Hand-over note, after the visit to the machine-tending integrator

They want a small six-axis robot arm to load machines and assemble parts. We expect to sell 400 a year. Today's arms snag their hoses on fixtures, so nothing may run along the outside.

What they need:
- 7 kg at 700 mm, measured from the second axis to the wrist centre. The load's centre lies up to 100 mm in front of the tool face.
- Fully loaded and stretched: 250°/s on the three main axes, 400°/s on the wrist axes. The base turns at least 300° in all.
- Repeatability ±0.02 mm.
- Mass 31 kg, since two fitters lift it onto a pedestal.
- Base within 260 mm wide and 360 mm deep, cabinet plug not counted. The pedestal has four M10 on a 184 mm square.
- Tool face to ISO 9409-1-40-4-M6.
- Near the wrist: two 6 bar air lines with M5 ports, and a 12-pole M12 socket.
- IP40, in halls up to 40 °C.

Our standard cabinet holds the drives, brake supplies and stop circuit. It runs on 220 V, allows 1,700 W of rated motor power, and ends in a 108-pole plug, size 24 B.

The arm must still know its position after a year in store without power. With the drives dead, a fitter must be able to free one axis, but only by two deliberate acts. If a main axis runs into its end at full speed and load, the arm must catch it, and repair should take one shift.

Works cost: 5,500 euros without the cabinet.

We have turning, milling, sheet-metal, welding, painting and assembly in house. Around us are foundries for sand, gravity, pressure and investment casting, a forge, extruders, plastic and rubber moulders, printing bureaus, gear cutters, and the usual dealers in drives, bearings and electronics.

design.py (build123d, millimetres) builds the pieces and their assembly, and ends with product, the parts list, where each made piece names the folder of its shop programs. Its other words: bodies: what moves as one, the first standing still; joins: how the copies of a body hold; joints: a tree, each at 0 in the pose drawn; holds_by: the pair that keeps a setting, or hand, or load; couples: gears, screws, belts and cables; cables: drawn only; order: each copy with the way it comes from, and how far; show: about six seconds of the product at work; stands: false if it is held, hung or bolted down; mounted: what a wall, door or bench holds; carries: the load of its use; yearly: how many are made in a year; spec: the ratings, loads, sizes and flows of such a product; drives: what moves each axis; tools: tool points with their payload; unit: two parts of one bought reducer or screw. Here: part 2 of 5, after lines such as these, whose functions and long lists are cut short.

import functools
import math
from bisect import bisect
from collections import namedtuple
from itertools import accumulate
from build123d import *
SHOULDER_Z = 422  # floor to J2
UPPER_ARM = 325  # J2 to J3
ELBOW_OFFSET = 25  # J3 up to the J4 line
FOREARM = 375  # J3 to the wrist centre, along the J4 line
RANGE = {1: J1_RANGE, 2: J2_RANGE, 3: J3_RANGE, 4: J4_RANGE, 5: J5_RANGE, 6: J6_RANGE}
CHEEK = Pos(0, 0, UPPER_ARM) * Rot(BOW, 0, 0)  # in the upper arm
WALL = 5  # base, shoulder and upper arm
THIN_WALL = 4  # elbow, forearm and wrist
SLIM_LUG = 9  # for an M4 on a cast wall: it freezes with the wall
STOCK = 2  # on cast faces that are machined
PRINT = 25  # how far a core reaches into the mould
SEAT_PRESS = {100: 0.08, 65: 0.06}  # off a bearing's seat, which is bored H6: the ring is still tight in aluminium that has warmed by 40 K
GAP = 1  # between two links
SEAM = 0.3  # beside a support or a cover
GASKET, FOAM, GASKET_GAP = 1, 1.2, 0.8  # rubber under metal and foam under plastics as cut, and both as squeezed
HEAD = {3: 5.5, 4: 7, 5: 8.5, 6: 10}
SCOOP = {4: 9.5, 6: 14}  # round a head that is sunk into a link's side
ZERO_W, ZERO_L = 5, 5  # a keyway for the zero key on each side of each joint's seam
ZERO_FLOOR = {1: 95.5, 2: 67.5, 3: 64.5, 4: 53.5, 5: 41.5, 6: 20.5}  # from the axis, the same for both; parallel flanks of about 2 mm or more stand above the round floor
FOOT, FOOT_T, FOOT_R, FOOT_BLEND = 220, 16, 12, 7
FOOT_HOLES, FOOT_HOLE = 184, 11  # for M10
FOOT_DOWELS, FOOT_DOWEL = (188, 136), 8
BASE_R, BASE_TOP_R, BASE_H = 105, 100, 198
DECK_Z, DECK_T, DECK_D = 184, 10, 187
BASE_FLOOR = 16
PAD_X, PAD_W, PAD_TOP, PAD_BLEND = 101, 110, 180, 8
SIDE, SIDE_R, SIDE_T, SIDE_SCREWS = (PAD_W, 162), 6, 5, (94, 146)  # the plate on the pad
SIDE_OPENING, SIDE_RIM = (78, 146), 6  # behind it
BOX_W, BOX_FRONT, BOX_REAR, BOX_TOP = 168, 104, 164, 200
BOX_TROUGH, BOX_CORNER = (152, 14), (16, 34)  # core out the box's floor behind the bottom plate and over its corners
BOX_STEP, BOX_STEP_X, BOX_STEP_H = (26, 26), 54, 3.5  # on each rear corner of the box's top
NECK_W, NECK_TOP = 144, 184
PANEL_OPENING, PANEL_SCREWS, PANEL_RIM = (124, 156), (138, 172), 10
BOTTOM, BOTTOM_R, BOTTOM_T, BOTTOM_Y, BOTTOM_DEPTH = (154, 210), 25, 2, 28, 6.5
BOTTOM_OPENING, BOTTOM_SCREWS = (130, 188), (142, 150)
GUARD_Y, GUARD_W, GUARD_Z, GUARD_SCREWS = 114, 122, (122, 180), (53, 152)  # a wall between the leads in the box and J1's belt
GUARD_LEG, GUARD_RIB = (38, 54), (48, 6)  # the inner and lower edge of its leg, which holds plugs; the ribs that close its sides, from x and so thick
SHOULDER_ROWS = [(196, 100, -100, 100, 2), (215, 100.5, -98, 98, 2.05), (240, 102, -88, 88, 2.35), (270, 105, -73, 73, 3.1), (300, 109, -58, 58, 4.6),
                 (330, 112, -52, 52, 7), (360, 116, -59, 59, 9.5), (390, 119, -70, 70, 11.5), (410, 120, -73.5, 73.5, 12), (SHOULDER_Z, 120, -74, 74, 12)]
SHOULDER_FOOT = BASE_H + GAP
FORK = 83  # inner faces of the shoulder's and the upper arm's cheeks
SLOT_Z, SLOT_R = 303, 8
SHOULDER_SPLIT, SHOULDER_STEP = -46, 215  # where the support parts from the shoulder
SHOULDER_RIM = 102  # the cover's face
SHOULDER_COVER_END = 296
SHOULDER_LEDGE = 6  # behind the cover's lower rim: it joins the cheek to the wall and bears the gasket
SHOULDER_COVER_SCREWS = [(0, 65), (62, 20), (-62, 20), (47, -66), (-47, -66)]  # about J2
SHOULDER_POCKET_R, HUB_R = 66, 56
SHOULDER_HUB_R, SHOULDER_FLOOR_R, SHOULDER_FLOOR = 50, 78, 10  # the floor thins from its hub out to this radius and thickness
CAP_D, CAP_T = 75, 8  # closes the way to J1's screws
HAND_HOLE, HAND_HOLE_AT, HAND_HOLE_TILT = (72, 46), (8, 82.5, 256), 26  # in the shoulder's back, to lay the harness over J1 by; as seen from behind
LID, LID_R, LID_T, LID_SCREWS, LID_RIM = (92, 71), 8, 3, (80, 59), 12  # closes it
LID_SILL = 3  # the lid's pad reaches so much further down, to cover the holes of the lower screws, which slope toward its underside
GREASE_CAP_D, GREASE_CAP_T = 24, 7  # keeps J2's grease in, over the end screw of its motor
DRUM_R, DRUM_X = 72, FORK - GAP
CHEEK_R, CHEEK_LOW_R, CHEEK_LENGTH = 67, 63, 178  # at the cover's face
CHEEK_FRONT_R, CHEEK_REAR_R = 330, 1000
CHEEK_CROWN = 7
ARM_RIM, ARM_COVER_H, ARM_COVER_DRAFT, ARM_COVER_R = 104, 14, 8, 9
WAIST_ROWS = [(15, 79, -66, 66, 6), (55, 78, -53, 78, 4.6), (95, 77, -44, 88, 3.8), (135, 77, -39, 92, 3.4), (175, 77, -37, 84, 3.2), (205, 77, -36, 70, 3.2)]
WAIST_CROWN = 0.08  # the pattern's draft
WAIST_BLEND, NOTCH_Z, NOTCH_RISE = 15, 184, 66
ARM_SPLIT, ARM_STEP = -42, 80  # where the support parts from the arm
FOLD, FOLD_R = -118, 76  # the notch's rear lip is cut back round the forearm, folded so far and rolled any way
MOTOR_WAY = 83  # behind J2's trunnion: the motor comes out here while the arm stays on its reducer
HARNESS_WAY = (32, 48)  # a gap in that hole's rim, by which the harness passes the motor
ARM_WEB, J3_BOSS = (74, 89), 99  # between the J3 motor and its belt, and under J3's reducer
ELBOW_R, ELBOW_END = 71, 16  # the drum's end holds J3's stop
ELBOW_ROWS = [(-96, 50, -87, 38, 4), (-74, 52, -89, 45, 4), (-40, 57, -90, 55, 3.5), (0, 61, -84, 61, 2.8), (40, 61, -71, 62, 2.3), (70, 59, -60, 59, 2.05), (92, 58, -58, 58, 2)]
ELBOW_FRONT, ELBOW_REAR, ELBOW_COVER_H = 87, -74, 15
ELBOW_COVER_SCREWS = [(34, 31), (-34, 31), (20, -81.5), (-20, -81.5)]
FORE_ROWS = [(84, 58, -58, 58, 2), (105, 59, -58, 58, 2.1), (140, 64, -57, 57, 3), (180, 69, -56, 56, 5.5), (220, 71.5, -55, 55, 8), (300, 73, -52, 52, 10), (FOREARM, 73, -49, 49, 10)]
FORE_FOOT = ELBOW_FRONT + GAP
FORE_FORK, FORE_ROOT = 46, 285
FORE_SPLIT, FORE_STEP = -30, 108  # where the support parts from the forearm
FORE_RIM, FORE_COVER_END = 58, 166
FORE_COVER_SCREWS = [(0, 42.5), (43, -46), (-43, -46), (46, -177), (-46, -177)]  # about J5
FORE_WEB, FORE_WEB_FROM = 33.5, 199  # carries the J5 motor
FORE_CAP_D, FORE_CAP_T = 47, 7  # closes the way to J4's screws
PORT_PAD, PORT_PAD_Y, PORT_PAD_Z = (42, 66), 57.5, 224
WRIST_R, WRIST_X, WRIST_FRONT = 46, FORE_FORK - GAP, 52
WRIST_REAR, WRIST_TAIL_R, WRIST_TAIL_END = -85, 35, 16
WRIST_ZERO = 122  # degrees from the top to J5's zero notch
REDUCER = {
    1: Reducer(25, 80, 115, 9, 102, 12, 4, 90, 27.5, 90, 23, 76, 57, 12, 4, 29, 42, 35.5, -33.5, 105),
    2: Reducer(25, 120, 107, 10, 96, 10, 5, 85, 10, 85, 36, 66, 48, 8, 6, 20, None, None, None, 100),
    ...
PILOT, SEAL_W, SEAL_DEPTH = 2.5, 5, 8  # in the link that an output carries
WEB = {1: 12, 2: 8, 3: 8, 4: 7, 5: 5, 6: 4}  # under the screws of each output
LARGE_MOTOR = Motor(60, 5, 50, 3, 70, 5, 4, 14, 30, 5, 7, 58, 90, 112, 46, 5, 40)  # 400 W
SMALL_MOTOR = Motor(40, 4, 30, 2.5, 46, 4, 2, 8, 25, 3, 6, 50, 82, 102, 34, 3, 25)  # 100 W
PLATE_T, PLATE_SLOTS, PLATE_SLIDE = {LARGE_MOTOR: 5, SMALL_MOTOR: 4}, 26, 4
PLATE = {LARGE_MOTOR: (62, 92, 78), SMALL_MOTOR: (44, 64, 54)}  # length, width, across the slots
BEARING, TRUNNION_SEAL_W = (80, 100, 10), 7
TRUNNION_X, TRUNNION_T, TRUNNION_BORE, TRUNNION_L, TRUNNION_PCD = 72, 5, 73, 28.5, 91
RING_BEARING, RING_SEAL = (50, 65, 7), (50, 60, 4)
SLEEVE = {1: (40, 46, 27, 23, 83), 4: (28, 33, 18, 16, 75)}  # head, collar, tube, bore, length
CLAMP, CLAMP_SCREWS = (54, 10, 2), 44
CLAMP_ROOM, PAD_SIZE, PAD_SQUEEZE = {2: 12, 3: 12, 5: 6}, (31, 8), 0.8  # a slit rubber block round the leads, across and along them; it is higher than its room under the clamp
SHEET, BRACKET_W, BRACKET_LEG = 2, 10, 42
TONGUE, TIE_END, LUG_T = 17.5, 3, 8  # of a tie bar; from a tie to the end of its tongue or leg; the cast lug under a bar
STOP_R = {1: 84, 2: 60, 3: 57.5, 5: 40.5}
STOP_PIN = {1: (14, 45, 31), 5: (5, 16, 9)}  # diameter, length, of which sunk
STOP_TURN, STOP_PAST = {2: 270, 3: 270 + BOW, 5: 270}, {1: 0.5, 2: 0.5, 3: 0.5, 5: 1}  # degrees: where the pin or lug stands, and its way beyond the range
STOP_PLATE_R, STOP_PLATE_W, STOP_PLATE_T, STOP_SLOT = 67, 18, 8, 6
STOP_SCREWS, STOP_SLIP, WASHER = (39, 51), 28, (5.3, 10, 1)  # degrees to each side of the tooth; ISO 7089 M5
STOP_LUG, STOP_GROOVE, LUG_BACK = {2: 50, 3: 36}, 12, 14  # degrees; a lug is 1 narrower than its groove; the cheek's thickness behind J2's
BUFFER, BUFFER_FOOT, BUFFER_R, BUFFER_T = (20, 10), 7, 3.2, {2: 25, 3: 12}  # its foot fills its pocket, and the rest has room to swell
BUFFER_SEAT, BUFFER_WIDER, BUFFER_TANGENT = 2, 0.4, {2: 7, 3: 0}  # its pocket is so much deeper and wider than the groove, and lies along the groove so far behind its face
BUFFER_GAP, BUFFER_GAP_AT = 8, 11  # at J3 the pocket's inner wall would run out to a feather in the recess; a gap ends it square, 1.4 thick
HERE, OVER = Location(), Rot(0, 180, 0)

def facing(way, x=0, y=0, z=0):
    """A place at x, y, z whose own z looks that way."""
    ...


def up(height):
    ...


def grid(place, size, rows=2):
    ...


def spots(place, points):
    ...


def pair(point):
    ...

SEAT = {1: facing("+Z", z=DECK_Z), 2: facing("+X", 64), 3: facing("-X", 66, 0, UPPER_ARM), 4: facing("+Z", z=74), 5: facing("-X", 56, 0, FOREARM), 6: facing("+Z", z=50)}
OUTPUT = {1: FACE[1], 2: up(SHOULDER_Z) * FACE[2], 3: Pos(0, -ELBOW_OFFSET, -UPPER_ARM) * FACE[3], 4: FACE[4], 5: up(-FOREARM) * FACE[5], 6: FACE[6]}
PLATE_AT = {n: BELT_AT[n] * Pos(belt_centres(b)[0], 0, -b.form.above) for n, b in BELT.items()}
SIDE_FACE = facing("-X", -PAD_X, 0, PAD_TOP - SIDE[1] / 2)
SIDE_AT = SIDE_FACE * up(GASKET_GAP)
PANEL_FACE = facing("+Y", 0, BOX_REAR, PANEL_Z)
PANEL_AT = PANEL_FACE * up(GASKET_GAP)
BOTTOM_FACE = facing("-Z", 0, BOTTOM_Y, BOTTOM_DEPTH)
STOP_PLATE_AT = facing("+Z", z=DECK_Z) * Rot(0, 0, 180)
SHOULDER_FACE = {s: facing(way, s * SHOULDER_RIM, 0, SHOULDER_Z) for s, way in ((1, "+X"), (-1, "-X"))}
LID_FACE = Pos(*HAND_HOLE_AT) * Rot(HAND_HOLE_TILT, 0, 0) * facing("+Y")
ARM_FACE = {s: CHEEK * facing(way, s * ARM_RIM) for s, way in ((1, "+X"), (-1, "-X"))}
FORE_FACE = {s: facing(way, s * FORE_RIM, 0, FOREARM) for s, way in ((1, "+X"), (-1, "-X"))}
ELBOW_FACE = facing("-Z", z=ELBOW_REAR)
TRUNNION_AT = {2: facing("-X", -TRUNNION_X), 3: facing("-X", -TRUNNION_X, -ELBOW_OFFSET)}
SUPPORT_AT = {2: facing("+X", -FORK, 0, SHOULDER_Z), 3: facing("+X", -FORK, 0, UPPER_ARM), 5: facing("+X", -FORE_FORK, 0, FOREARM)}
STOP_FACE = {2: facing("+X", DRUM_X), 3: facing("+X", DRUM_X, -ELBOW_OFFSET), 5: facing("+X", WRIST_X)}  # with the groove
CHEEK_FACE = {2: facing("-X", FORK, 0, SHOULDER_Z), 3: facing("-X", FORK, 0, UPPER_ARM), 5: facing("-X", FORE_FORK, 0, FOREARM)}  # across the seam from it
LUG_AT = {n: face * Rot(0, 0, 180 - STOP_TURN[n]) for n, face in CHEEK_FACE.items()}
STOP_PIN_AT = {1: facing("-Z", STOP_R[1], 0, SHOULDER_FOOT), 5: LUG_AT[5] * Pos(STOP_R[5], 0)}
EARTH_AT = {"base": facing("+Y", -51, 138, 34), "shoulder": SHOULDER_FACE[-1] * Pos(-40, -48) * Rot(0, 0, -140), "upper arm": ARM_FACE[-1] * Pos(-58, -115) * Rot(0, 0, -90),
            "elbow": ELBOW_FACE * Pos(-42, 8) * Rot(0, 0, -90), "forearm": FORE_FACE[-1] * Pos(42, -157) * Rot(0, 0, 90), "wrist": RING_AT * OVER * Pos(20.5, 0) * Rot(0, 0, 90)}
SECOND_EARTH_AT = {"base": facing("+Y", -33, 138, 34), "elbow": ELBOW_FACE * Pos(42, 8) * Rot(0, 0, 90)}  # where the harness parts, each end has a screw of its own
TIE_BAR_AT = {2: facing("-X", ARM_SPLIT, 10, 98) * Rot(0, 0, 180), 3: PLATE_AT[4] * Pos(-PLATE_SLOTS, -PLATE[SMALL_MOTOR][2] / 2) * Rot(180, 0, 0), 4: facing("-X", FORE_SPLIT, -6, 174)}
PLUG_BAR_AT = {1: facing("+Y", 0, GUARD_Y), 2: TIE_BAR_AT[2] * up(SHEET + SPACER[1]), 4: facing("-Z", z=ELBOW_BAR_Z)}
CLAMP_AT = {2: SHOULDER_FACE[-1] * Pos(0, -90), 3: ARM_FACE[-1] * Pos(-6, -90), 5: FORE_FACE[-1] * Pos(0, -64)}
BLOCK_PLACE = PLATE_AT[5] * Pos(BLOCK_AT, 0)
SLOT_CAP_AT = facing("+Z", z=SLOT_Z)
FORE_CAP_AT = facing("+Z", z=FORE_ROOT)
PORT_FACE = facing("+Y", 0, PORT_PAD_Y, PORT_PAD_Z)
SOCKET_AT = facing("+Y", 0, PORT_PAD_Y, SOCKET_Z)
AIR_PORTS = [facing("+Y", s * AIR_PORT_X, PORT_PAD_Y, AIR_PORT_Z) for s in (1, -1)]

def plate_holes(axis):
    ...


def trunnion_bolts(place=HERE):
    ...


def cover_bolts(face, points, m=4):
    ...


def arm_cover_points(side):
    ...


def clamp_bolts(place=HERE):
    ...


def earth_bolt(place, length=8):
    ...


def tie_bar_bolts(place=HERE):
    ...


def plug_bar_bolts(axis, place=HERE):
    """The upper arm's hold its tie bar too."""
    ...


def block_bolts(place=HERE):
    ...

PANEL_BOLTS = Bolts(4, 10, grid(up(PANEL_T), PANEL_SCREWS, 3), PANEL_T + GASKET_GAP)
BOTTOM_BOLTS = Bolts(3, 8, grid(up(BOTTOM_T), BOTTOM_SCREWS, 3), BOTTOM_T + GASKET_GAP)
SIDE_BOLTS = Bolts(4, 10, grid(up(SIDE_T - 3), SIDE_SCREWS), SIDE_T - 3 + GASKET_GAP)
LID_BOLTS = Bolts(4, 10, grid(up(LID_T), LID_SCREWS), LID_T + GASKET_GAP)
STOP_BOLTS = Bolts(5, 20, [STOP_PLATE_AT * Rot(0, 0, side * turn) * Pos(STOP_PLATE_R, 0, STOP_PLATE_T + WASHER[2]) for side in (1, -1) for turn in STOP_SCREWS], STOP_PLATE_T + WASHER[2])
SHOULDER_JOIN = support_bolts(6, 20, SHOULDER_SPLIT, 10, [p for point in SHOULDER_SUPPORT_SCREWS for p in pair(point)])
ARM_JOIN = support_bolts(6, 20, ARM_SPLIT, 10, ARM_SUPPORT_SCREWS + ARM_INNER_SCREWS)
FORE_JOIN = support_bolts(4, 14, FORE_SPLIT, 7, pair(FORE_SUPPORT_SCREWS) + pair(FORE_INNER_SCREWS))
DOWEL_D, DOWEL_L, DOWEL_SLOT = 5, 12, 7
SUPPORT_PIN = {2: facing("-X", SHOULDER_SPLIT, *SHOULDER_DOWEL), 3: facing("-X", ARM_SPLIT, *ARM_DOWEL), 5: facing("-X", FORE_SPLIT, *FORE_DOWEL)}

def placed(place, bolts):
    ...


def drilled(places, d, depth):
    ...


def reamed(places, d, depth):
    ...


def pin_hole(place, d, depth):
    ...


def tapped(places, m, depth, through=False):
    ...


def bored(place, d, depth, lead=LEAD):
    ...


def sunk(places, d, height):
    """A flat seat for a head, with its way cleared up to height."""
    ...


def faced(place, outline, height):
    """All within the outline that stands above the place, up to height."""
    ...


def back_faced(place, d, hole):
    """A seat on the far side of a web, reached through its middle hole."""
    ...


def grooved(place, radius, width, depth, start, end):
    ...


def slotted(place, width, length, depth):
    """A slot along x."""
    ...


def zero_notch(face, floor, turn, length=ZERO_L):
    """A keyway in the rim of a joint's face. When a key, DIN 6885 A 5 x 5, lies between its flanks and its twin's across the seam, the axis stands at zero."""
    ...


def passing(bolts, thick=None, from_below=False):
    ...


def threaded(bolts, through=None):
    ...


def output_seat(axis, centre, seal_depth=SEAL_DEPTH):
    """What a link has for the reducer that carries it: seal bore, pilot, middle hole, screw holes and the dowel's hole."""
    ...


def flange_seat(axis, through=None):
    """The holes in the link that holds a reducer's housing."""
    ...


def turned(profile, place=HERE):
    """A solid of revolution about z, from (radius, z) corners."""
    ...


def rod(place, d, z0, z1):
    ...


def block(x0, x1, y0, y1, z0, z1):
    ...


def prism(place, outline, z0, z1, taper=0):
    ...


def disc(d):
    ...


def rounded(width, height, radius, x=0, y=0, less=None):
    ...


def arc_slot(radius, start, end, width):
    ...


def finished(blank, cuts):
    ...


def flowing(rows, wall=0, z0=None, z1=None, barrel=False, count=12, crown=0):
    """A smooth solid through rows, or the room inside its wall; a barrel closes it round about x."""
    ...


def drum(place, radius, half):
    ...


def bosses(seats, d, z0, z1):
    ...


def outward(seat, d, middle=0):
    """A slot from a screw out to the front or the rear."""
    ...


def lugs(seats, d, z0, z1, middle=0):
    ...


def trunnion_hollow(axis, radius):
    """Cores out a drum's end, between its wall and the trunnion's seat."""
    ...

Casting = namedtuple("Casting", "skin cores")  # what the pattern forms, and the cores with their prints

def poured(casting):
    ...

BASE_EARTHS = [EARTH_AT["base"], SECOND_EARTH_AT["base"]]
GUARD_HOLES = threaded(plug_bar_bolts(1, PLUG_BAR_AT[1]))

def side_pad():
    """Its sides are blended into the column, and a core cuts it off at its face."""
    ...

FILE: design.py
@functools.cache
def base_casting():
    low = -STOCK
    with BuildPart() as skin:
        add(turned([(0, low), (FOOT, low), (FOOT, FOOT_T), (BASE_R, FOOT_T), (BASE_TOP_R, BASE_H + STOCK), (0, BASE_H + STOCK)]))
        fillet([e for e in skin.edges().filter_by(GeomType.CIRCLE) if abs(e.radius - BASE_R) < 1], FOOT_BLEND)
        add(prism(HERE, rounded(FOOT, FOOT, FOOT_R), low, BASE_H + STOCK, 1), mode=Mode.INTERSECT)
        fillet(skin.edges(Select.NEW).filter_by(lambda e: e.bounding_box().min.Z > FOOT_T - 1), 2.5)
        add(side_pad())
        box = prism(HERE, rounded(BOX_W, BOX_REAR - BOX_FRONT + 14, 7, 0, (BOX_REAR + BOX_FRONT) / 2 + 5), low, BOX_TOP, 1)
        add(box.fillet(4, box.faces().sort_by(Axis.Z)[-1].edges()))
        add([prism(HERE, rounded(*BOX_STEP, 4, side * BOX_STEP_X, BOX_REAR + STOCK + 4 - BOX_STEP[1] / 2), BOX_TOP - 4, BOX_TOP + BOX_STEP_H, 5) for side in (1, -1)])
        add(prism(HERE, rounded(NECK_W + 6, 80, 3, 0, BOX_FRONT - 25), FOOT_T - 1, NECK_TOP, 1))
    roof = DECK_Z - WALL - 1
    with BuildPart() as room:
        add(turned([(0, BASE_FLOOR), (BASE_R - WALL - 4, BASE_FLOOR), (BASE_R - WALL, BASE_FLOOR + 4), (BASE_TOP_R - WALL + 0.5, roof - 4), (BASE_TOP_R - WALL - 4, roof),
                    (62, roof), (57, DECK_Z - DECK_T), (0, DECK_Z - DECK_T)]))
        add(block(WALL - NECK_W / 2, NECK_W / 2 - WALL, 50, BOX_FRONT + 15, BASE_FLOOR, roof))
        add(prism(HERE, rounded(BOX_W - 2 * WALL, BOX_REAR - PANEL_RIM - BOX_FRONT - 3, 4, 0, (BOX_REAR - PANEL_RIM + BOX_FRONT + 3) / 2), BASE_FLOOR, BOX_TOP - WALL - 1, 1))
        add(prism(HERE, rounded(*BOX_TROUGH, 4, 0, BOX_REAR - PANEL_RIM - BOX_TROUGH[1] / 2), WALL + 1, BASE_FLOOR + 1))
        add([prism(HERE, rounded(*BOX_CORNER, 4, side * (BOX_TROUGH[0] - BOX_CORNER[0]) / 2, BOX_REAR - PANEL_RIM - BOX_CORNER[1] / 2), BOTTOM_DEPTH + WALL, BASE_FLOOR + 1) for side in (1, -1)])
        add(block(WALL - PAD_X, -70, WALL - PAD_W / 2, PAD_W / 2 - WALL, FOOT_T, PAD_TOP - WALL))
        add(prism(SIDE_FACE, rounded(SIDE[0], SIDE[1] + 8, 1), -SIDE_RIM, 10), mode=Mode.SUBTRACT)
        add(bosses(grid(SIDE_FACE, SIDE_SCREWS), 14, -14, 0), mode=Mode.SUBTRACT)
        for side in (1, -1):  # under the stop plate's screws, and for the belt guard
            add(prism(STOP_PLATE_AT * Rot(0, 0, side * sum(STOP_SCREWS) / 2), rounded(15, 30, 7, STOP_PLATE_R), -18, 0), mode=Mode.SUBTRACT)
            add(block(*sorted((side * GUARD_RIB[0], side * BOX_W / 2)), GUARD_Y - STOCK - GUARD_RIB[1], GUARD_Y - STOCK, GUARD_Z[0], BOX_TOP), mode=Mode.SUBTRACT)
        add(bosses(plug_bar_bolts(1, PLUG_BAR_AT[1]).seats, SLIM_LUG, -SHEET - 12, STOCK - SHEET), mode=Mode.SUBTRACT)
        add([prism(place, rounded(12, 32, 5.9, 0, -10), -14, STOCK) for place in BASE_EARTHS], mode=Mode.SUBTRACT)
        for side in (1, -1):  # ledges for the J1 motor's plate
            add(prism(PLATE_AT[1], rounded(PLATE_SLOTS + 12, 54, 5, 0, side * (PLATE[LARGE_MOTOR][2] / 2 + 21)), PLATE_T[LARGE_MOTOR] - STOCK, PLATE_T[LARGE_MOTOR] + 9), mode=Mode.SUBTRACT)
        add(rod(SEAT[1], REDUCER[1].body - 2 * STOCK, -DECK_T - 1, STOCK + 1))
        add(rod(SEAT[1], DECK_D - 2 * STOCK, STOCK, BASE_H - DECK_Z + PRINT))
        add(prism(BOTTOM_FACE, rounded(*BOTTOM_OPENING, 20), -BASE_FLOOR, BOTTOM_DEPTH + PRINT))
        add(prism(BOTTOM_FACE, rounded(BOTTOM[0] - 2, BOTTOM[1] - 2, BOTTOM_R - 1), STOCK, BOTTOM_DEPTH + PRINT))
        add(prism(PANEL_FACE, rounded(*PANEL_OPENING, 8), -PANEL_RIM - 6, STOCK + 1))
        add(block(-BOX_W / 2 - 5, BOX_W / 2 + 5, BOX_REAR + STOCK, BOX_REAR + PRINT, low, BOX_TOP + 8))
        add(prism(SIDE_FACE, rounded(*SIDE_OPENING, 8), -SIDE_RIM - 2, STOCK + 1))
        add(block(-PAD_X - PRINT, -PAD_X - STOCK, -PAD_W / 2 - 5, PAD_W / 2 + 5, FOOT_T, PAD_TOP + 5))
        add(block(-PAD_X - PRINT, -FOOT / 2, -PAD_W / 2 - 5, PAD_W / 2 + 5, low, FOOT_T + 1))
    return Casting(skin.part, [room.part])


FOOT_DOWEL_HOLES = reamed(grid(facing("-Z"), FOOT_DOWELS), FOOT_DOWEL, FOOT_T + 0.5)
BASE_CUTS = [
    faced(up(BASE_H), disc(2 * BASE_TOP_R + 6), STOCK + 1),
    bored(up(BASE_H), DECK_D, BASE_H - DECK_Z),
    bored(SEAT[1], REDUCER[1].body, DECK_T + 1),
    zero_notch(up(BASE_H), ZERO_FLOOR[1], 0),
    *flange_seat(1, DECK_T),
    threaded(STOP_BOLTS),
    faced(facing("-Z"), rounded(400, 480, 10, 0, 30), STOCK + 1),
    faced(BOTTOM_FACE, rounded(BOTTOM[0] + 2, BOTTOM[1] + 2, BOTTOM_R + 1), BOTTOM_DEPTH + 1),
    *[faced(PLATE_AT[1] * up(PLATE_T[LARGE_MOTOR]) * OVER, rounded(48, 22, 10.5, 0, side * 37), STOCK + 1) for side in (1, -1)],
    threaded(placed(BOTTOM_FACE * up(GASKET_GAP), BOTTOM_BOLTS)),
    drilled(grid(facing("-Z"), (FOOT_HOLES, FOOT_HOLES)), FOOT_HOLE, FOOT_T),
    FOOT_DOWEL_HOLES,
    faced(PANEL_FACE, rounded(300, 320, 10), STOCK + 1),
    threaded(placed(PANEL_AT, PANEL_BOLTS)),
    sunk(BASE_EARTHS, 15, STOCK + 1),
    *[threaded(earth_bolt(place)) for place in BASE_EARTHS],
    sunk(GUARD_HOLES.places, 15, STOCK + 1),
    faced(SIDE_FACE, rounded(170, 200, 10, 0, FOOT_T + 1 - SIDE_FACE.position.Z + 100), STOCK + 1),
    threaded(placed(SIDE_AT, SIDE_BOLTS)),
]


def make_base():
    return finished(poured(base_casting()), [*BASE_CUTS, *plate_holes(1), GUARD_HOLES])


# ---------------------------------------------------------------- shoulder and its support
def shoulder_recess(grow=0):
    """Where a shoulder cover lies, about J2."""
    length = SHOULDER_Z - SHOULDER_COVER_END
    with BuildSketch() as outline:
        with Locations((0, -length / 2 + 20)):
            RectangleRounded(112 + 2 * grow, length + 40 + 2 * grow, 38 + grow)
        Circle(100 + grow)
    return outline.sketch


def shoulder_pocket():
    low = SHOULDER_COVER_END + 7 - SHOULDER_Z
    with BuildSketch() as outline:
        Polygon((-30, low), (30, low), (41, low + 25), (41, -75), (54, -30), (-54, -30), (-41, -75), (-41, low + 25), align=None)
        fillet(outline.vertices().group_by(Axis.Y)[0], 10)
        Circle(SHOULDER_POCKET_R)
    return outline.sketch


def clamp_saddle(axis, depth):
    """A rib across a cheek with a post at each end: the clamp presses the harness on it."""
    return [prism(CLAMP_AT[axis], rounded(CLAMP_SCREWS, 8, 1), -depth, STOCK - CLAMP_ROOM[axis]), *bosses(spots(CLAMP_AT[axis], pair((CLAMP_SCREWS / 2, 0))), 10, -depth, STOCK + 1)]


def saddle_cuts(axis):
    return [faced(CLAMP_AT[axis] * up(-CLAMP_ROOM[axis]), rounded(PAD_SIZE[0] + 1, 22, 5.5), STOCK + 1), threaded(clamp_bolts(CLAMP_AT[axis]))]


def bearing_seat(axis):
    """In a support: the tight bore for seal and bearing, and the lip that the bearing stops on."""
    depth = TRUNNION_SEAL_W + BEARING[2]
    return [bored(SUPPORT_AT[axis], BEARING[1] - SEAT_PRESS[BEARING[1]], depth), bored(SUPPORT_AT[axis] * up(-depth), BEARING[1] - 6, 7, 0)]


def stop_pin_hole(axis):
    return pin_hole(STOP_PIN_AT[axis], STOP_PIN[axis][0], STOP_PIN[axis][2])


def lug_height(axis):
    return GAP + BUFFER_T[axis] - BUFFER_SEAT - 0.5


def lug_end(axis):
    """Degrees from a lug's middle to where a buffer that touches it lies along the groove."""
    return STOP_LUG[axis] / 2 + math.degrees(math.atan(BUFFER_TANGENT[axis] / STOP_R[axis]))


def lug_outline(axis, boss=None):
    """An arc whose ends are square to the buffers; at J3 it grows out of the reducer's boss."""
    outer, half = STOP_R[axis] + (STOP_GROOVE - 1) / 2, STOP_LUG[axis] / 2
    inner = boss / 2 - 2 if boss else outer - STOP_GROOVE + 1
    with BuildSketch() as outline:
        add(arc_slot((outer + inner) / 2, -half - 3, half + 3, outer - inner))
        for side in (1, -1):
            with Locations(Rot(0, 0, side * lug_end(axis)) * Pos(STOP_R[axis], side * (15 - BUFFER_TANGENT[axis]))):
                Rectangle(40, 30, mode=Mode.SUBTRACT)
        fillet(outline.vertices().filter_by(lambda v: abs(v.Y) > 1), 0.5)
        if boss:
            Circle(boss / 2)
            fillet(outline.vertices().filter_by(lambda v: abs(math.hypot(v.X, v.Y) - boss / 2) < 0.01 and abs(v.Y) > 1), BUFFER_R)
    return outline.sketch


def cast_lug(axis, back):
    """With its stock, from so far behind the cheek's face."""
    return prism(LUG_AT[axis], arc_slot(STOP_R[axis] - (axis == 3), -STOP_LUG[axis] / 2, STOP_LUG[axis] / 2, STOP_GROOVE - 1 + 2 * STOCK + 2 * (axis == 3)), -back, lug_height(axis) + STOCK)


def from_the_rear(size, radius, z0, z1, taper=0, sill=0):
    """A prism along y about the hand hole, cut off by planes that slope as its lid does."""
    outline = rounded(size[0], size[1] + sill, radius, 0, -sill / 2)
    return prism(facing("+Y", *HAND_HOLE_AT), outline, -45, 60, taper).intersect(prism(LID_FACE, rounded(200, 200, 1), z0, z1)).solid()


def lid_pad(z0, z1):
    return from_the_rear((LID[0] + 3, LID[1] * math.cos(math.radians(HAND_HOLE_TILT)) + 3), LID_R, z0, z1, 1.5, LID_SILL)


@functools.cache
def shoulder_skin(wall=0):
    return flowing(SHOULDER_ROWS, wall, barrel=True, count=14)


@functools.cache
def shoulder_core(side):
    """The chamber over J1, the slot between the cheeks and the pocket under one cover."""
    face, floor = SHOULDER_FACE[side], OUTPUT[1].position.Z
    with BuildPart() as core:
        add(flowing(SHOULDER_ROWS, WALL, floor - 1, SLOT_Z - WALL, count=7))
        add(prism(face, shoulder_recess(WALL), -SHOULDER_LEDGE, PRINT), mode=Mode.SUBTRACT)
        if side > 0:  # the whole arm's moment crosses this floor
            hub, edge = floor + WEB[1] + STOCK, SHOULDER_FOOT + SHOULDER_FLOOR
            add(turned([(0, floor - 2), (BASE_TOP_R, floor - 2), (BASE_TOP_R, edge), (SHOULDER_FLOOR_R, edge), (SHOULDER_HUB_R, hub), (0, hub)]), mode=Mode.SUBTRACT)
            add([rod(STOP_PIN_AT[1], 2 * STOP_PIN[1][0], -STOP_PIN[1][2] - 7, 0), lid_pad(-LID_RIM, 0)], mode=Mode.SUBTRACT)
        add(lugs(SHOULDER_JOIN.seats, 21, -26, 60), mode=Mode.SUBTRACT)
        add(lugs([SUPPORT_PIN[2]], 15, -11, 11), mode=Mode.SUBTRACT)
        add(rod(SLOT_CAP_AT, CAP_D + 9, -CAP_T - 3, 0), mode=Mode.SUBTRACT)
        with BuildPart(mode=Mode.PRIVATE) as slot:
            add(prism(facing("+Y", z=SLOT_Z + 110), rounded(2 * (FORK + 1), 220, SLOT_R), -95, 95))
            add([rod(facing("+X", z=SHOULDER_Z), 2 * DRUM_R - 4, *sorted((s * (FORK - STOCK), s * (FORK + 2)))) for s in (1, -1)], mode=Mode.SUBTRACT)
            add([rod(SLOT_CAP_AT, CAP_D + 9, -1, STOCK), *[cast_lug(2, 3)] * (side > 0)], mode=Mode.SUBTRACT)
        with BuildPart(mode=Mode.PRIVATE) as pocket:
            add(prism(face, shoulder_pocket(), FORK + WALL + (side > 0) - SHOULDER_RIM, STOCK + 1))
            add([rod(face, 2 * HUB_R, -20, STOCK + 1), *bosses(spots(face, SHOULDER_COVER_SCREWS[:3]), 22, -20, STOCK + 1), *bosses(spots(face, SHOULDER_COVER_SCREWS[3:]), 14, -20, STOCK + 1)], mode=Mode.SUBTRACT)
            add(cast_lug(2, LUG_BACK) if side > 0 else [*clamp_saddle(2, 20), rod(EARTH_AT["shoulder"], 12, -20, STOCK + 1)], mode=Mode.SUBTRACT)
            add(prism(face, shoulder_recess(-STOCK), STOCK, PRINT + 10))
            if side > 0:
                add(rod(OUTPUT[2], REDUCER[2].output + 10, -2, WEB[2] + STOCK), mode=Mode.SUBTRACT)
                add([rod(OUTPUT[2], REDUCER[2].seal - 2 * STOCK, -25, -PILOT - STOCK), rod(OUTPUT[2], 20, -10, 20)])
            else:
                add(rod(face, BEARING[1] - 6 - 2 * STOCK, -30, STOCK + 1))
                add(block(-98, -FORK - WALL, -24, 24, SLOT_Z - 20, SLOT_Z + 10))  # the harness' way up into the cheek
        add([slot.part, pocket.part])
        if side > 0:
            add([rod(SLOT_CAP_AT, CAP_D - 2 * STOCK, -20, 10), from_the_rear(HAND_HOLE, 10, -LID_RIM - 8, PRINT)])
            add([rod(OUTPUT[1], SLEEVE[1][0] - 2 * STOCK, -10, 20), rod(OUTPUT[1], REDUCER[1].seal - 2 * STOCK, -15, -PILOT - STOCK)])
    return core.part


@functools.cache
def shoulder_casting():
    cut_away = [block(-125, SHOULDER_SPLIT - STOCK, -110, 110, SHOULDER_STEP + STOCK, SHOULDER_Z + 101), block(-110, 110, -110, 110, SHOULDER_FOOT - PRINT, SHOULDER_FOOT - STOCK)]
    return Casting(shoulder_skin().fuse(lid_pad(-20, STOCK)), [shoulder_core(1).fuse(*cut_away)])


@functools.cache
def shoulder_support_casting():
    edge = SHOULDER_SPLIT + PRINT
    with BuildPart() as skin:
        add(shoulder_skin())
        add(block(-150, edge - 1, -120, 120, SHOULDER_STEP - 10, 600), mode=Mode.INTERSECT)
    with BuildPart() as core:
        add(shoulder_core(-1))
        add([block(SHOULDER_SPLIT + STOCK, edge + 1, -110, 110, SHOULDER_STEP - PRINT, SHOULDER_Z + 101), block(-110, edge + 1, -110, 110, SHOULDER_STEP - PRINT, SHOULDER_STEP - STOCK)])
        add(block(edge, 150, -150, 150, 0, 600), mode=Mode.SUBTRACT)
    return Casting(skin.part, [core.part])


def split_face(split, step, height):
    """The face that a support is screwed to, with the step beside it."""
    return faced(facing("-X", split, 0, step + 170), rounded(280, 340, 10.5), height)


def support_joint(axis, bolts, head_room, outside):
    """A support's side of that joint, cut from the split. The first heads lie in scoops outside, the others under the cover."""
    scoops = [faced(seat, outward(seat, SCOOP[bolts.m]), head_room) for seat in bolts.seats[:outside]]
    seats = [sunk(bolts.seats[outside:], HEAD[bolts.m] + 2, STOCK + 1)] * (outside < len(bolts.seats))
    pin = SUPPORT_PIN[axis] * OVER
    to_axis = (pin.inverse() * SUPPORT_AT[axis]).position
    slot = slotted(pin * Rot(0, 0, math.degrees(math.atan2(to_axis.Y, to_axis.X))), DOWEL_D, DOWEL_SLOT, DOWEL_L / 2 + 0.5)
    return [passing(bolts, from_below=True)._replace(depth=bolts.grip + STOCK), slot, *scoops, *seats]


SHOULDER_CUTS = [
    faced(facing("-Z", z=SHOULDER_FOOT), disc(340), STOCK + 1),
    *output_seat(1, SLEEVE[1][0]),
    back_faced(OUTPUT[1] * up(WEB[1]), 68, SLEEVE[1][0]),
    stop_pin_hole(1),
    zero_notch(facing("-Z", z=SHOULDER_FOOT), ZERO_FLOOR[1], 180),
    faced(SLOT_CAP_AT * up(0.5), disc(CAP_D + 12), STOCK),
    bored(SLOT_CAP_AT * up(0.5), CAP_D, CAP_T + 0.5),
    split_face(SHOULDER_SPLIT, SHOULDER_STEP, 60),
    threaded(SHOULDER_JOIN),
    reamed([SUPPORT_PIN[2]], DOWEL_D, DOWEL_L / 2),
    faced(LUG_AT[2] * up(lug_height(2)), disc(2 * DRUM_R + 60), STOCK + 1),
    faced(LUG_AT[2], disc(2 * DRUM_R + 60) - lug_outline(2), lug_height(2) + 1),
    zero_notch(CHEEK_FACE[2], ZERO_FLOOR[2], 0),
    *output_seat(2, GREASE_CAP_D, OUTPUT[2].position.X - FORK),
    faced(OUTPUT[2] * up(WEB[2]), disc(REDUCER[2].output + 50), STOCK + 1),
    faced(SHOULDER_FACE[1], shoulder_recess(SEAM) - disc(REDUCER[2].output + 6), 20),
    threaded(cover_bolts(SHOULDER_FACE[1], SHOULDER_COVER_SCREWS)),
    faced(LID_FACE, rounded(LID[0] + 50, LID[1] + 40, 12), STOCK + 1),
    threaded(placed(LID_FACE * up(GASKET_GAP), LID_BOLTS)),
]
SHOULDER_SUPPORT_CUTS = [
    faced(facing("-Z", z=SHOULDER_STEP + SEAM), disc(340), STOCK + 1),
    faced(facing("+X", SHOULDER_SPLIT, 0, SLOT_Z - 40), rounded(320, 220, 10), STOCK + 1),
    faced(SUPPORT_AT[2], disc(2 * DRUM_R + 4), STOCK + 1),
    *bearing_seat(2),
    faced(SHOULDER_FACE[-1], shoulder_recess(SEAM), 20),
    *support_joint(2, SHOULDER_JOIN, 45, 4),
    threaded(cover_bolts(SHOULDER_FACE[-1], SHOULDER_COVER_SCREWS)),
    *saddle_cuts(2),
    threaded(earth_bolt(EARTH_AT["shoulder"])),
]


def make_shoulder():
    return finished(poured(shoulder_casting()), SHOULDER_CUTS)


def make_shoulder_support():
    return finished(poured(shoulder_support_casting()), SHOULDER_SUPPORT_CUTS)


# ---------------------------------------------------------------- upper arm and its support
def cheek_outline(grow=0, side=1):
    """A cheek about J3: two round ends, a hollow front and a full back."""
    top, low, touches = Vector(0, 0), Vector(0, -CHEEK_LENGTH), []
    for radius in (CHEEK_FRONT_R, -CHEEK_REAR_R):
        a, b = abs(radius + CHEEK_R), abs(radius + CHEEK_LOW_R)
        along = (a * a - b * b + CHEEK_LENGTH ** 2) / (2 * CHEEK_LENGTH)
        centre, way = Vector(-side * math.sqrt(a * a - along * along), -along), math.copysign(1, radius)
        ends = [c + (centre - c).normalized() * way * (r + grow) for c, r in ((top, CHEEK_R), (low, CHEEK_LOW_R))]
        touches.append((ends[0], centre + ((ends[0] + ends[1]) / 2 - centre).normalized() * abs(radius - grow), ends[1]))
    front, back = touches
    with BuildSketch() as outline:
        with BuildLine():
            ThreePointArc(*front)
            ThreePointArc(front[2], (0, -CHEEK_LENGTH - CHEEK_LOW_R - grow), back[2])
            ThreePointArc(*back[::-1])
            ThreePointArc(back[0], (0, CHEEK_R + grow), front[0])
        make_face()
    return outline.sketch


def cheek_body(wall, half):
    """The cheeks' outline carried right across the arm, crowned in the middle."""
    return Solid.make_loft([CHEEK * facing("+X", x) * cheek_outline(CHEEK_CROWN * (1 - (x / ARM_RIM) ** 2) - wall).wire() for x in (-half, 0, half)])


def notch(wall=0):
    """The room between the cheeks in which the elbow turns."""
    half = FORK + 1 + wall
    with BuildSketch() as outline:
        with BuildLine():
            Bezier((-half, NOTCH_RISE), (-half, 22 - wall), (-half + 30, -wall), (0, -wall))
            Bezier((0, -wall), (half - 30, -wall), (half, 22 - wall), (half, NOTCH_RISE))
            Polyline((half, NOTCH_RISE), (half, 230), (-half, 230), (-half, NOTCH_RISE))
        make_face()
    folded = rod(up(UPPER_ARM) * Rot(FOLD, 0, 0) * Pos(0, ELBOW_OFFSET), 2 * (FOLD_R + wall), 60, 200)
    return prism(facing("+Y", z=NOTCH_Z), outline.sketch, -90, 115).fuse(folded.intersect(block(-half, half, 0, 115, 0, UPPER_ARM)).solid())


@functools.cache
def arm_skin():
    with BuildPart() as skin:
        cheeks, waist = cheek_body(0, ARM_RIM + STOCK), flowing(WAIST_ROWS, count=9, crown=WAIST_CROWN)
        add([cheeks, waist])
        fillet(new_edges(cheeks, waist, combined=skin.part), WAIST_BLEND)
        add(drum(facing("+X"), DRUM_R, DRUM_X + STOCK))
    return skin.part

@functools.cache
def arm_core(side):
    j2, j3, low = facing("+X"), facing("+X", z=UPPER_ARM), ARM_FACE[1] * Pos(0, -CHEEK_LENGTH)
    with BuildPart() as core:
        add(cheek_body(WALL, ARM_RIM + 16))
        add(flowing(WAIST_ROWS, WALL, 25, 190, count=8, crown=WAIST_CROWN))
        add(notch(WALL), mode=Mode.SUBTRACT)
        for s in (1, -1):
            add(bosses(spots(ARM_FACE[s], arm_cover_points(s)), 18, -16, 20), mode=Mode.SUBTRACT)
        add(rod(j3, 2 * HUB_R, -ARM_RIM - STOCK, -FORK), mode=Mode.SUBTRACT)
        for bulges in (lugs(ARM_JOIN.seats[:1], 21, -26, 40, 25), lugs(ARM_JOIN.seats[1:], 18, -26, STOCK, 25), lugs([SUPPORT_PIN[3]], 16, -11, 11, 25)):
            add(bulges, mode=Mode.SUBTRACT)
        if side > 0:
            add(block(*ARM_WEB, -100, 150, 84, NOTCH_Z + NOTCH_RISE + 160), mode=Mode.SUBTRACT)
            add(rod(j3, REDUCER[3].body + 18, FORK, ARM_WEB[1] + 2), mode=Mode.SUBTRACT)
            add(rod(low, 2 * (CHEEK_LOW_R - 11), PLATE_AT[3].position.X + STOCK - ARM_RIM, 0))
            add(prism(PLATE_AT[3], rounded(76, 64, 8, 3), -12, 10))
            add(rod(j2, 2 * (DRUM_R - WALL + 1), 10 - TRUNNION_X, SEAT[2].position.X - 10))
            add(prism(TIE_BAR_AT[2], rounded(160, BRACKET_W + 2, 1, 10), -LUG_T, STOCK + 1), mode=Mode.SUBTRACT)  # a rib across the waist
            add(rod(j2, 2 * DRUM_R + 40, -FORK - 20, 10 - TRUNNION_X) + rod(j2, 2 * DRUM_R + 4, SEAT[2].position.X - 10, FORK + 20), mode=Mode.SUBTRACT)
            add([rod(j2, REDUCER[2].body - 2 * STOCK, 0, 70), rod(SEAT[2], REDUCER[2].flange + 3 - 2 * STOCK, STOCK, 20 + PRINT)])
            add([rod(TRUNNION_AT[2], MOTOR_WAY, -20, 5), rod(TRUNNION_AT[2], BEARING[1] - 2 * STOCK, STOCK, 12 + PRINT), trunnion_hollow(2, DRUM_R - WALL + 1)])
            add(prism(TRUNNION_AT[2], rounded(*HARNESS_WAY, 6, 0, HARNESS_WAY[1] / 2), -20, 5))
        else:
            add([*clamp_saddle(3, 20), prism(EARTH_AT["upper arm"], rounded(12, 28, 5.9, 0, -8), -12, STOCK + 1)], mode=Mode.SUBTRACT)
        with BuildPart(mode=Mode.PRIVATE) as fork:
            add(notch())
            add([rod(j3, 2 * CHEEK_R, *sorted((s * (FORK - STOCK), s * (FORK + 2)))) for s in (1, -1)], mode=Mode.SUBTRACT)
            add(rod(SEAT[3], J3_BOSS + 2 * STOCK, -20, STOCK), mode=Mode.SUBTRACT)
            add(cast_lug(3, 3), mode=Mode.SUBTRACT)
        add(fork.part)
        add(rod(SEAT[3], REDUCER[3].body - 2 * STOCK, -30, 5) if side > 0 else rod(SUPPORT_AT[3], BEARING[1] - 6 - 2 * STOCK, -30, 5))
        add(prism(ARM_FACE[side], cheek_outline(3, side), STOCK, PRINT))
    return core.part


@functools.cache
def upper_arm_casting():
    return Casting(arm_skin(), [arm_core(1).fuse(block(-ARM_RIM - PRINT, ARM_SPLIT - STOCK, -90, 115, ARM_STEP + STOCK, NOTCH_Z + 230))])


@functools.cache
def arm_support_casting():
    edge = ARM_SPLIT + PRINT
    with BuildPart() as skin:
        add(arm_skin())
        add(block(-150, edge - 1, -120, 150, ARM_STEP - 5, 500), mode=Mode.INTERSECT)
    with BuildPart() as core:
        add(arm_core(-1))
        add([block(ARM_SPLIT + STOCK, edge + 1, -90, 115, ARM_STEP - PRINT, NOTCH_Z + 230), block(-FORK - 10, edge + 1, -90, 115, ARM_STEP - PRINT, ARM_STEP - STOCK)])
        add(block(edge, 150, -150, 150, 0, 600), mode=Mode.SUBTRACT)
    return Casting(skin.part, [core.part])


def trunnion_seat(axis):
    return [bored(TRUNNION_AT[axis] * up(DRUM_X - TRUNNION_X), BEARING[1], DRUM_X - TRUNNION_X), threaded(trunnion_bolts(TRUNNION_AT[axis]), 10)]


TUBE_BUFFER = (STOP_PIN[5][0] + 2, STOP_PIN[5][1] - STOP_PIN[5][2])  # J5's is wider than its groove, which so keeps it in its socket


def buffer_turns(axis):
    beyond = STOP_PAST[axis] + (lug_end(axis) if axis in STOP_LUG else 2 * math.degrees(math.asin((STOP_PIN[5][0] + TUBE_BUFFER[0]) / 4 / STOP_R[5])))
    return STOP_TURN[axis] - RANGE[axis][1] - beyond, STOP_TURN[axis] - RANGE[axis][0] + beyond


def buffer_places(axis):
    """Those of J2 and J3: in the middle of the face, with x running back to the foot."""
    places = [STOP_FACE[axis] * Rot(0, 0, turn) * Pos(STOP_R[axis], 0, -BUFFER_T.get(axis, TUBE_BUFFER[1])) for turn in buffer_turns(axis)]
    return [place * Rot(0, 0, turn) * Pos(-BUFFER_TANGENT[axis], 0) for place, turn in zip(places, (-90, 90))] if axis in STOP_LUG else places


def stop_groove(axis):
    """The lug or pin runs in this groove; at each end lies a buffer's pocket, which the cheek closes."""
    if axis not in STOP_LUG:
        d, depth = TUBE_BUFFER
        return [grooved(STOP_FACE[axis], STOP_R[axis], d - 1, depth, *buffer_turns(axis)), sunk(buffer_places(axis), d, depth + 0.2)]
    pocket = rounded(BUFFER[0], STOP_GROOVE + BUFFER_WIDER, BUFFER_R, BUFFER[0] / 2)
    return [grooved(STOP_FACE[axis], STOP_R[axis], STOP_GROOVE, BUFFER_T[axis] - BUFFER_SEAT, *buffer_turns(axis)), *[faced(place, pocket, BUFFER_T[axis] + 0.2) for place in buffer_places(axis)]]


UPPER_ARM_CUTS = [
    faced(STOP_FACE[2], disc(2 * DRUM_R + 14), STOCK + 1),
    bored(STOP_FACE[2], REDUCER[2].flange + 3, DRUM_X - SEAT[2].position.X),
    bored(SEAT[2], REDUCER[2].body, 11),
    *flange_seat(2, 10),
    *stop_groove(2),
    zero_notch(STOP_FACE[2], ZERO_FLOOR[2], 180),
    faced(ARM_FACE[1], cheek_outline(60), STOCK + 1),
    faced(PLATE_AT[3], rounded(PLATE[LARGE_MOTOR][0] + 2 * PLATE_SLIDE, PLATE[LARGE_MOTOR][1] + 2, 11), ARM_RIM + STOCK - PLATE_AT[3].position.X),
    *plate_holes(3),
    threaded(cover_bolts(ARM_FACE[1], arm_cover_points(1))),
    faced(facing("-X", -DRUM_X), disc(2 * DRUM_R + 14), STOCK + 1),
    *trunnion_seat(2),
    split_face(ARM_SPLIT, ARM_STEP, 45),
    threaded(ARM_JOIN),
    threaded(tie_bar_bolts(TIE_BAR_AT[2]), LUG_T),
    reamed([SUPPORT_PIN[3]], DOWEL_D, DOWEL_L / 2),
    faced(SEAT[3], disc(REDUCER[3].flange + 50), STOCK + 1),
    faced(LUG_AT[3] * up(lug_height(3)), disc(2 * CHEEK_R + 10) - disc(J3_BOSS), FORK - SEAT[3].position.X - lug_height(3) + 1),
    faced(LUG_AT[3], disc(2 * CHEEK_R + 12) - lug_outline(3, J3_BOSS), lug_height(3) + 0.2),
    bored(SEAT[3], REDUCER[3].body, 26),
    *flange_seat(3),
    zero_notch(CHEEK_FACE[3], ZERO_FLOOR[3], 90, ZERO_L - 1),
]
ARM_SUPPORT_CUTS = [
    faced(facing("-Z", z=ARM_STEP + SEAM), disc(340), STOCK + 1),
    faced(facing("+X", ARM_SPLIT, 25, 140), rounded(280, 260, 10), STOCK + 1),
    faced(SUPPORT_AT[3], disc(2 * CHEEK_R + 8), STOCK + 1),
    *bearing_seat(3),
    faced(ARM_FACE[-1], cheek_outline(60, -1), STOCK + 1),
    *support_joint(3, ARM_JOIN, 30, 1),
    threaded(cover_bolts(ARM_FACE[-1], arm_cover_points(-1))),
    *saddle_cuts(3),
    threaded(earth_bolt(EARTH_AT["upper arm"])),
]


def make_upper_arm():
    return finished(poured(upper_arm_casting()), UPPER_ARM_CUTS)


def make_arm_support():
    return finished(poured(arm_support_casting()), ARM_SUPPORT_CUTS)


# ---------------------------------------------------------------- elbow
ELBOW_AXIS = facing("+X", 0, -ELBOW_OFFSET)
ELBOW_RECESS = J3_BOSS + 5
ELBOW_EARTHS = [EARTH_AT["elbow"], SECOND_EARTH_AT["elbow"]]
ELBOW_BAR_HOLES = threaded(plug_bar_bolts(4, PLUG_BAR_AT[4]))


@functools.cache
def elbow_casting():
    j3, j4 = OUTPUT[3] * OVER, SEAT[4]
    with BuildPart() as skin:
        add(flowing(ELBOW_ROWS, 0, ELBOW_REAR - STOCK - 2, count=10))
        add(drum(ELBOW_AXIS, ELBOW_R, DRUM_X + STOCK))
    with BuildPart() as core:
        add(flowing(ELBOW_ROWS, THIN_WALL, ELBOW_REAR - STOCK - 3, j4.position.Z - 8, count=9))
        add(rod(ELBOW_AXIS, 2 * (ELBOW_R - THIN_WALL + 0.5), 10 - TRUNNION_X, DRUM_X - ELBOW_END))
        add(block(-50, 50, -70, 70, j4.position.Z - 8, 100), mode=Mode.SUBTRACT)
        web = [(0, -WEB[3] - STOCK), (27, -WEB[3] - STOCK), (36, -THIN_WALL - 1), (50, 0), (ELBOW_RECESS / 2 + THIN_WALL, SEAL_DEPTH - 2), (ELBOW_RECESS / 2 + THIN_WALL, 40), (0, 40)]
        add(turned(web, j3), mode=Mode.SUBTRACT)
        for side in (1, -1):  # ribs for the J4 motor's plate
            add(prism(PLATE_AT[4], rounded(PLATE_SLOTS + 11, 10, 4.9, 0, side * PLATE[SMALL_MOTOR][2] / 2), PLATE_T[SMALL_MOTOR] - STOCK, 55), mode=Mode.SUBTRACT)
        inward = [spot * Rot(0, 0, turn) for spot, turn in zip(spots(ELBOW_FACE, ELBOW_COVER_SCREWS), (135, -135, 0, 0))]
        add([prism(seat, rounded(SLIM_LUG, 30, 4.4, 0, -10.5), -13, 10) for seat in inward + ELBOW_EARTHS], mode=Mode.SUBTRACT)
        add([prism(seat, rounded(SLIM_LUG, 30, 4.4, 0, 10.5), -12, -1) for seat in ELBOW_BAR_HOLES.places], mode=Mode.SUBTRACT)  # lugs for the plug bar
        add(bosses(ELBOW_BAR_HOLES.places, SLIM_LUG - 0.5, -2, STOCK), mode=Mode.SUBTRACT)
        add([rod(j3, 28, -15, 10), rod(j3, REDUCER[3].seal - 2 * STOCK, PILOT + STOCK, 15), rod(j3, ELBOW_RECESS - 2 * STOCK, SEAL_DEPTH + STOCK, 40 + PRINT)])
        add([rod(TRUNNION_AT[3], TRUNNION_BORE + 4, -20, 5), rod(TRUNNION_AT[3], BEARING[1] - 2 * STOCK, STOCK, 12 + PRINT), trunnion_hollow(3, ELBOW_R - THIN_WALL + 0.5)])
        add([rod(j4, REDUCER[4].body - 2 * STOCK, -12, 5), rod(j4, REDUCER[4].flange + 6 - 2 * STOCK, STOCK, 20)])
        add([block(-65, 65, -65, 65, ELBOW_FRONT + STOCK, ELBOW_FRONT + PRINT), block(-60, 60, -98, 54, ELBOW_REAR - PRINT, ELBOW_REAR - STOCK)])
    return Casting(skin.part, [core.part])


ELBOW_CUTS = [
    faced(STOP_FACE[3], disc(270), STOCK + 1),
    bored(STOP_FACE[3], ELBOW_RECESS, DRUM_X - OUTPUT[3].position.X - SEAL_DEPTH),
    *output_seat(3, 32),
    back_faced(OUTPUT[3] * up(WEB[3]), 55, 32),
    *stop_groove(3),
    *[slotted(place * Pos(BUFFER_GAP_AT, side * STOP_GROOVE / 2, BUFFER_T[3]) * Rot(0, 0, 90), BUFFER_GAP, 2 * BUFFER_GAP, BUFFER_T[3]) for place, side in zip(buffer_places(3), (-1, 1))],
    zero_notch(STOP_FACE[3], ZERO_FLOOR[3], 90),
    faced(facing("-X", -DRUM_X, -ELBOW_OFFSET), disc(270), STOCK + 1),
    *trunnion_seat(3),
    faced(facing("+Z", z=ELBOW_FRONT), disc(240), STOCK + 1),
    bored(facing("+Z", z=ELBOW_FRONT), REDUCER[4].flange + 6, ELBOW_FRONT - SEAT[4].position.Z),
    bored(SEAT[4], REDUCER[4].body, 9),
    *flange_seat(4, 8),
    zero_notch(facing("+Z", z=ELBOW_FRONT), ZERO_FLOOR[4], 0),
    faced(ELBOW_FACE, disc(320), STOCK + 1),
    *[faced(PLATE_AT[4] * up(PLATE_T[SMALL_MOTOR]) * OVER, rounded(44, 22, 10.5, 0, side * 23), STOCK + 1) for side in (1, -1)],
    threaded(cover_bolts(ELBOW_FACE, ELBOW_COVER_SCREWS)),
    *[threaded(earth_bolt(place)) for place in ELBOW_EARTHS],
    sunk(ELBOW_BAR_HOLES.places, 10, STOCK + 1),
    ELBOW_BAR_HOLES,
]


def make_elbow_housing():
    return finished(poured(elbow_casting()), ELBOW_CUTS + plate_holes(4))


# ---------------------------------------------------------------- forearm and its support
def fore_recess(grow=0):
    """Where a forearm cover lies, about J5."""
    length = FOREARM - FORE_COVER_END + 80
    return rounded(132 + 2 * grow, length + 2 * grow, 44 + grow, 0, 80 - length / 2)


def fore_pocket():
    low = FORE_COVER_END + 7 - FOREARM
    with BuildSketch() as outline:
        Polygon((-46, low), (46, low), (43, -20), (-43, -20), align=None)
        fillet(outline.vertices().group_by(Axis.Y)[0], 26)
        Circle(41)
    return outline.sketch


@functools.cache
def fore_skin(wall=0):
    return flowing(FORE_ROWS, wall, barrel=True, count=16)


@functools.cache
def fore_core(side):
    face, j4, j5 = FORE_FACE[side], OUTPUT[4], facing("+X", z=FOREARM)
    with BuildPart() as core:
        add(flowing(FORE_ROWS, THIN_WALL, j4.position.Z + 3, FORE_ROOT - THIN_WALL, count=12))
        add([prism(rim, fore_recess(WALL), -6, PRINT) for rim in FORE_FACE.values()], mode=Mode.SUBTRACT)  # under the covers' rims
        with BuildPart(mode=Mode.PRIVATE) as pocket:
            add(prism(face, fore_pocket(), -7, STOCK + 1))
            add(rod(face, 88, -8, STOCK + 1) if side < 0 else rod(face, 88, -8, -THIN_WALL), mode=Mode.SUBTRACT)
        add(pocket.part)
        add(bosses(spots(face, FORE_COVER_SCREWS), 11, -11, STOCK + 1), mode=Mode.SUBTRACT)
        for bulges in (lugs(FORE_JOIN.seats[:2], 16, -19, 30), lugs(FORE_JOIN.seats[2:], 18, -19, STOCK), lugs([SUPPORT_PIN[5]], 13, -10, 10)):
            add(bulges, mode=Mode.SUBTRACT)
        if side > 0:
            add(turned([(0, 0), (31, 0), (31, 3), (25, WEB[4] + STOCK), (0, WEB[4] + STOCK)], j4), mode=Mode.SUBTRACT)
            add(block(FORE_WEB, PLATE_AT[5].position.X + STOCK, -60, 60, FORE_WEB_FROM, FORE_ROOT), mode=Mode.SUBTRACT)
            add(lugs(tie_bar_bolts(TIE_BAR_AT[4]).seats[:1], BRACKET_W + 1, -SHEET - LUG_T, STOCK), mode=Mode.SUBTRACT)
            add(rod(FORE_CAP_AT, FORE_CAP_D + 9, -FORE_CAP_T - 2, 0), mode=Mode.SUBTRACT)
            add([prism(PORT_FACE, rounded(*PORT_PAD, 12), -9, 0), rod(STOP_PIN_AT[5], 13, FORE_FORK - FORE_RIM - STOCK - 1, 0)], mode=Mode.SUBTRACT)
            add(prism(PLATE_AT[5], rounded(54, 44, 6, 3.5), -12, 5))
            add([rod(j4, SLEEVE[4][0] - 2 * STOCK, -10, 15), rod(j4, REDUCER[4].seal - 2 * STOCK, -15, -PILOT - STOCK), rod(FORE_CAP_AT, FORE_CAP_D - 2 * STOCK, -15, 10)])
            add(rod(j5, REDUCER[5].nose - 2 * STOCK, 35, 60))
        else:
            add([*clamp_saddle(5, 8), prism(EARTH_AT["forearm"], rounded(12, 22, 5.9, 0, -5), -11, STOCK + 1)], mode=Mode.SUBTRACT)
            add(rod(j5, RING_SEAL[1] - 2 * STOCK, -65, -35))
        with BuildPart(mode=Mode.PRIVATE) as fork:
            add(prism(facing("+Y", z=FORE_ROOT + 80), rounded(2 * (FORE_FORK + 1), 160, 5), -70, 70))
            add([rod(j5, 2 * WRIST_R + 1, *sorted((s * (FORE_FORK - STOCK), s * (FORE_FORK + 2)))) for s in (1, -1)], mode=Mode.SUBTRACT)
            add(rod(j5, REDUCER[5].nose - 2 * STOCK, -50, 50))
        add([fork.part, prism(face, fore_recess(-STOCK), STOCK, PRINT)])
    return core.part


@functools.cache
def forearm_casting():
    with BuildPart() as skin:
        add(fore_skin())
        add(prism(PORT_FACE, rounded(PORT_PAD[0] + 2, PORT_PAD[1] + 2, 13), -5, STOCK, 8))
    cut_away = [block(-80, FORE_SPLIT - STOCK, -70, 70, FORE_STEP + STOCK, FORE_ROOT + 160), block(-70, 70, -70, 70, FORE_FOOT - PRINT, FORE_FOOT - STOCK)]
    return Casting(skin.part, [fore_core(1).fuse(*cut_away)])


@functools.cache
def forearm_support_casting():
    edge = FORE_SPLIT + PRINT
    with BuildPart() as skin:
        add(fore_skin())
        add(block(-150, edge - 1, -120, 120, FORE_STEP - 10, 500), mode=Mode.INTERSECT)
    with BuildPart() as core:
        add(fore_core(-1))
        add([block(FORE_SPLIT + STOCK, edge + 1, -70, 70, FORE_STEP - PRINT, FORE_ROOT + 160), block(-70, edge + 1, -70, 70, FORE_STEP - PRINT, FORE_STEP - STOCK)])
        add(block(edge, 150, -150, 150, 0, 600), mode=Mode.SUBTRACT)
    return Casting(skin.part, [core.part])


J5_SEAT = SEAT[5] * up(REDUCER[5].thick) * OVER
FOREARM_CUTS = [
    faced(facing("-Z", z=FORE_FOOT), disc(240), STOCK + 1),
    *output_seat(4, SLEEVE[4][0]),
    back_faced(OUTPUT[4] * up(WEB[4]), 47, SLEEVE[4][0]),
    zero_notch(facing("-Z", z=FORE_FOOT), ZERO_FLOOR[4], 180),
    bored(FORE_CAP_AT, FORE_CAP_D, FORE_CAP_T + 3),
    split_face(FORE_SPLIT, FORE_STEP, 40),
    threaded(FORE_JOIN),
    threaded(tie_bar_bolts(TIE_BAR_AT[4]), LUG_T),
    reamed([SUPPORT_PIN[5]], DOWEL_D, DOWEL_L / 2),
    faced(CHEEK_FACE[5], disc(2 * WRIST_R + 8), STOCK + 1),
    zero_notch(CHEEK_FACE[5], ZERO_FLOOR[5], 180 - WRIST_ZERO, ZERO_L - 1),
    stop_pin_hole(5),
    faced(FORE_FACE[1], fore_recess(SEAM), 15),
    faced(J5_SEAT, disc(REDUCER[5].flange + 1), 7),
    bored(J5_SEAT, REDUCER[5].nose, 9),
    *flange_seat(5, J5_SEAT.position.X - FORE_FORK),
    faced(PLATE_AT[5], rounded(86, 72, 8, 16), STOCK + 1),
    *plate_holes(5),
    threaded(block_bolts(BLOCK_PLACE), 7),
    threaded(cover_bolts(FORE_FACE[1], FORE_COVER_SCREWS, 3)),
    faced(PORT_FACE, rounded(PORT_PAD[0] + 20, PORT_PAD[1] + 20, 10), STOCK + 1),
    tapped([SOCKET_AT], 16, 9, True),
    tapped(AIR_PORTS, 10, 9, True),
]
FOREARM_SUPPORT_CUTS = [
    faced(facing("-Z", z=FORE_STEP + SEAM), disc(260), STOCK + 1),
    faced(facing("+X", FORE_SPLIT, 0, 200), rounded(240, 340, 10), STOCK + 1),
    faced(SUPPORT_AT[5], disc(2 * WRIST_R + 8), STOCK + 1),
    bored(SUPPORT_AT[5], RING_SEAL[1], FORE_RIM - FORE_FORK + STOCK + 1, 0.3),
    faced(FORE_FACE[-1], fore_recess(SEAM), 15),
    bored(FORE_FACE[-1], RING_BEARING[1] - SEAT_PRESS[RING_BEARING[1]], RING_BEARING[2]),
    *support_joint(5, FORE_JOIN, 24, 2),
    threaded(cover_bolts(FORE_FACE[-1], FORE_COVER_SCREWS, 3)),
    *saddle_cuts(5),
    threaded(earth_bolt(EARTH_AT["forearm"])),
]


def make_forearm():
    return finished(poured(forearm_casting()), FOREARM_CUTS)


def make_forearm_support():
    return finished(poured(forearm_support_casting()), FOREARM_SUPPORT_CUTS)


# ---------------------------------------------------------------- wrist
def tail(wall=0):
    """The wrist's round back, over the J6 motor."""
    with BuildPart() as solid:
        with BuildSketch(Plane.XZ) as half:
            Polygon((0, WRIST_REAR + wall), (WRIST_TAIL_R - wall, WRIST_REAR + wall + 2), (WRIST_TAIL_R - wall, 20), (0, 20), align=None)
            fillet(half.vertices().group_by(Axis.X)[-1].sort_by(Axis.Y)[0], WRIST_TAIL_END - wall)
        revolve(axis=Axis.Z)
    return solid.part
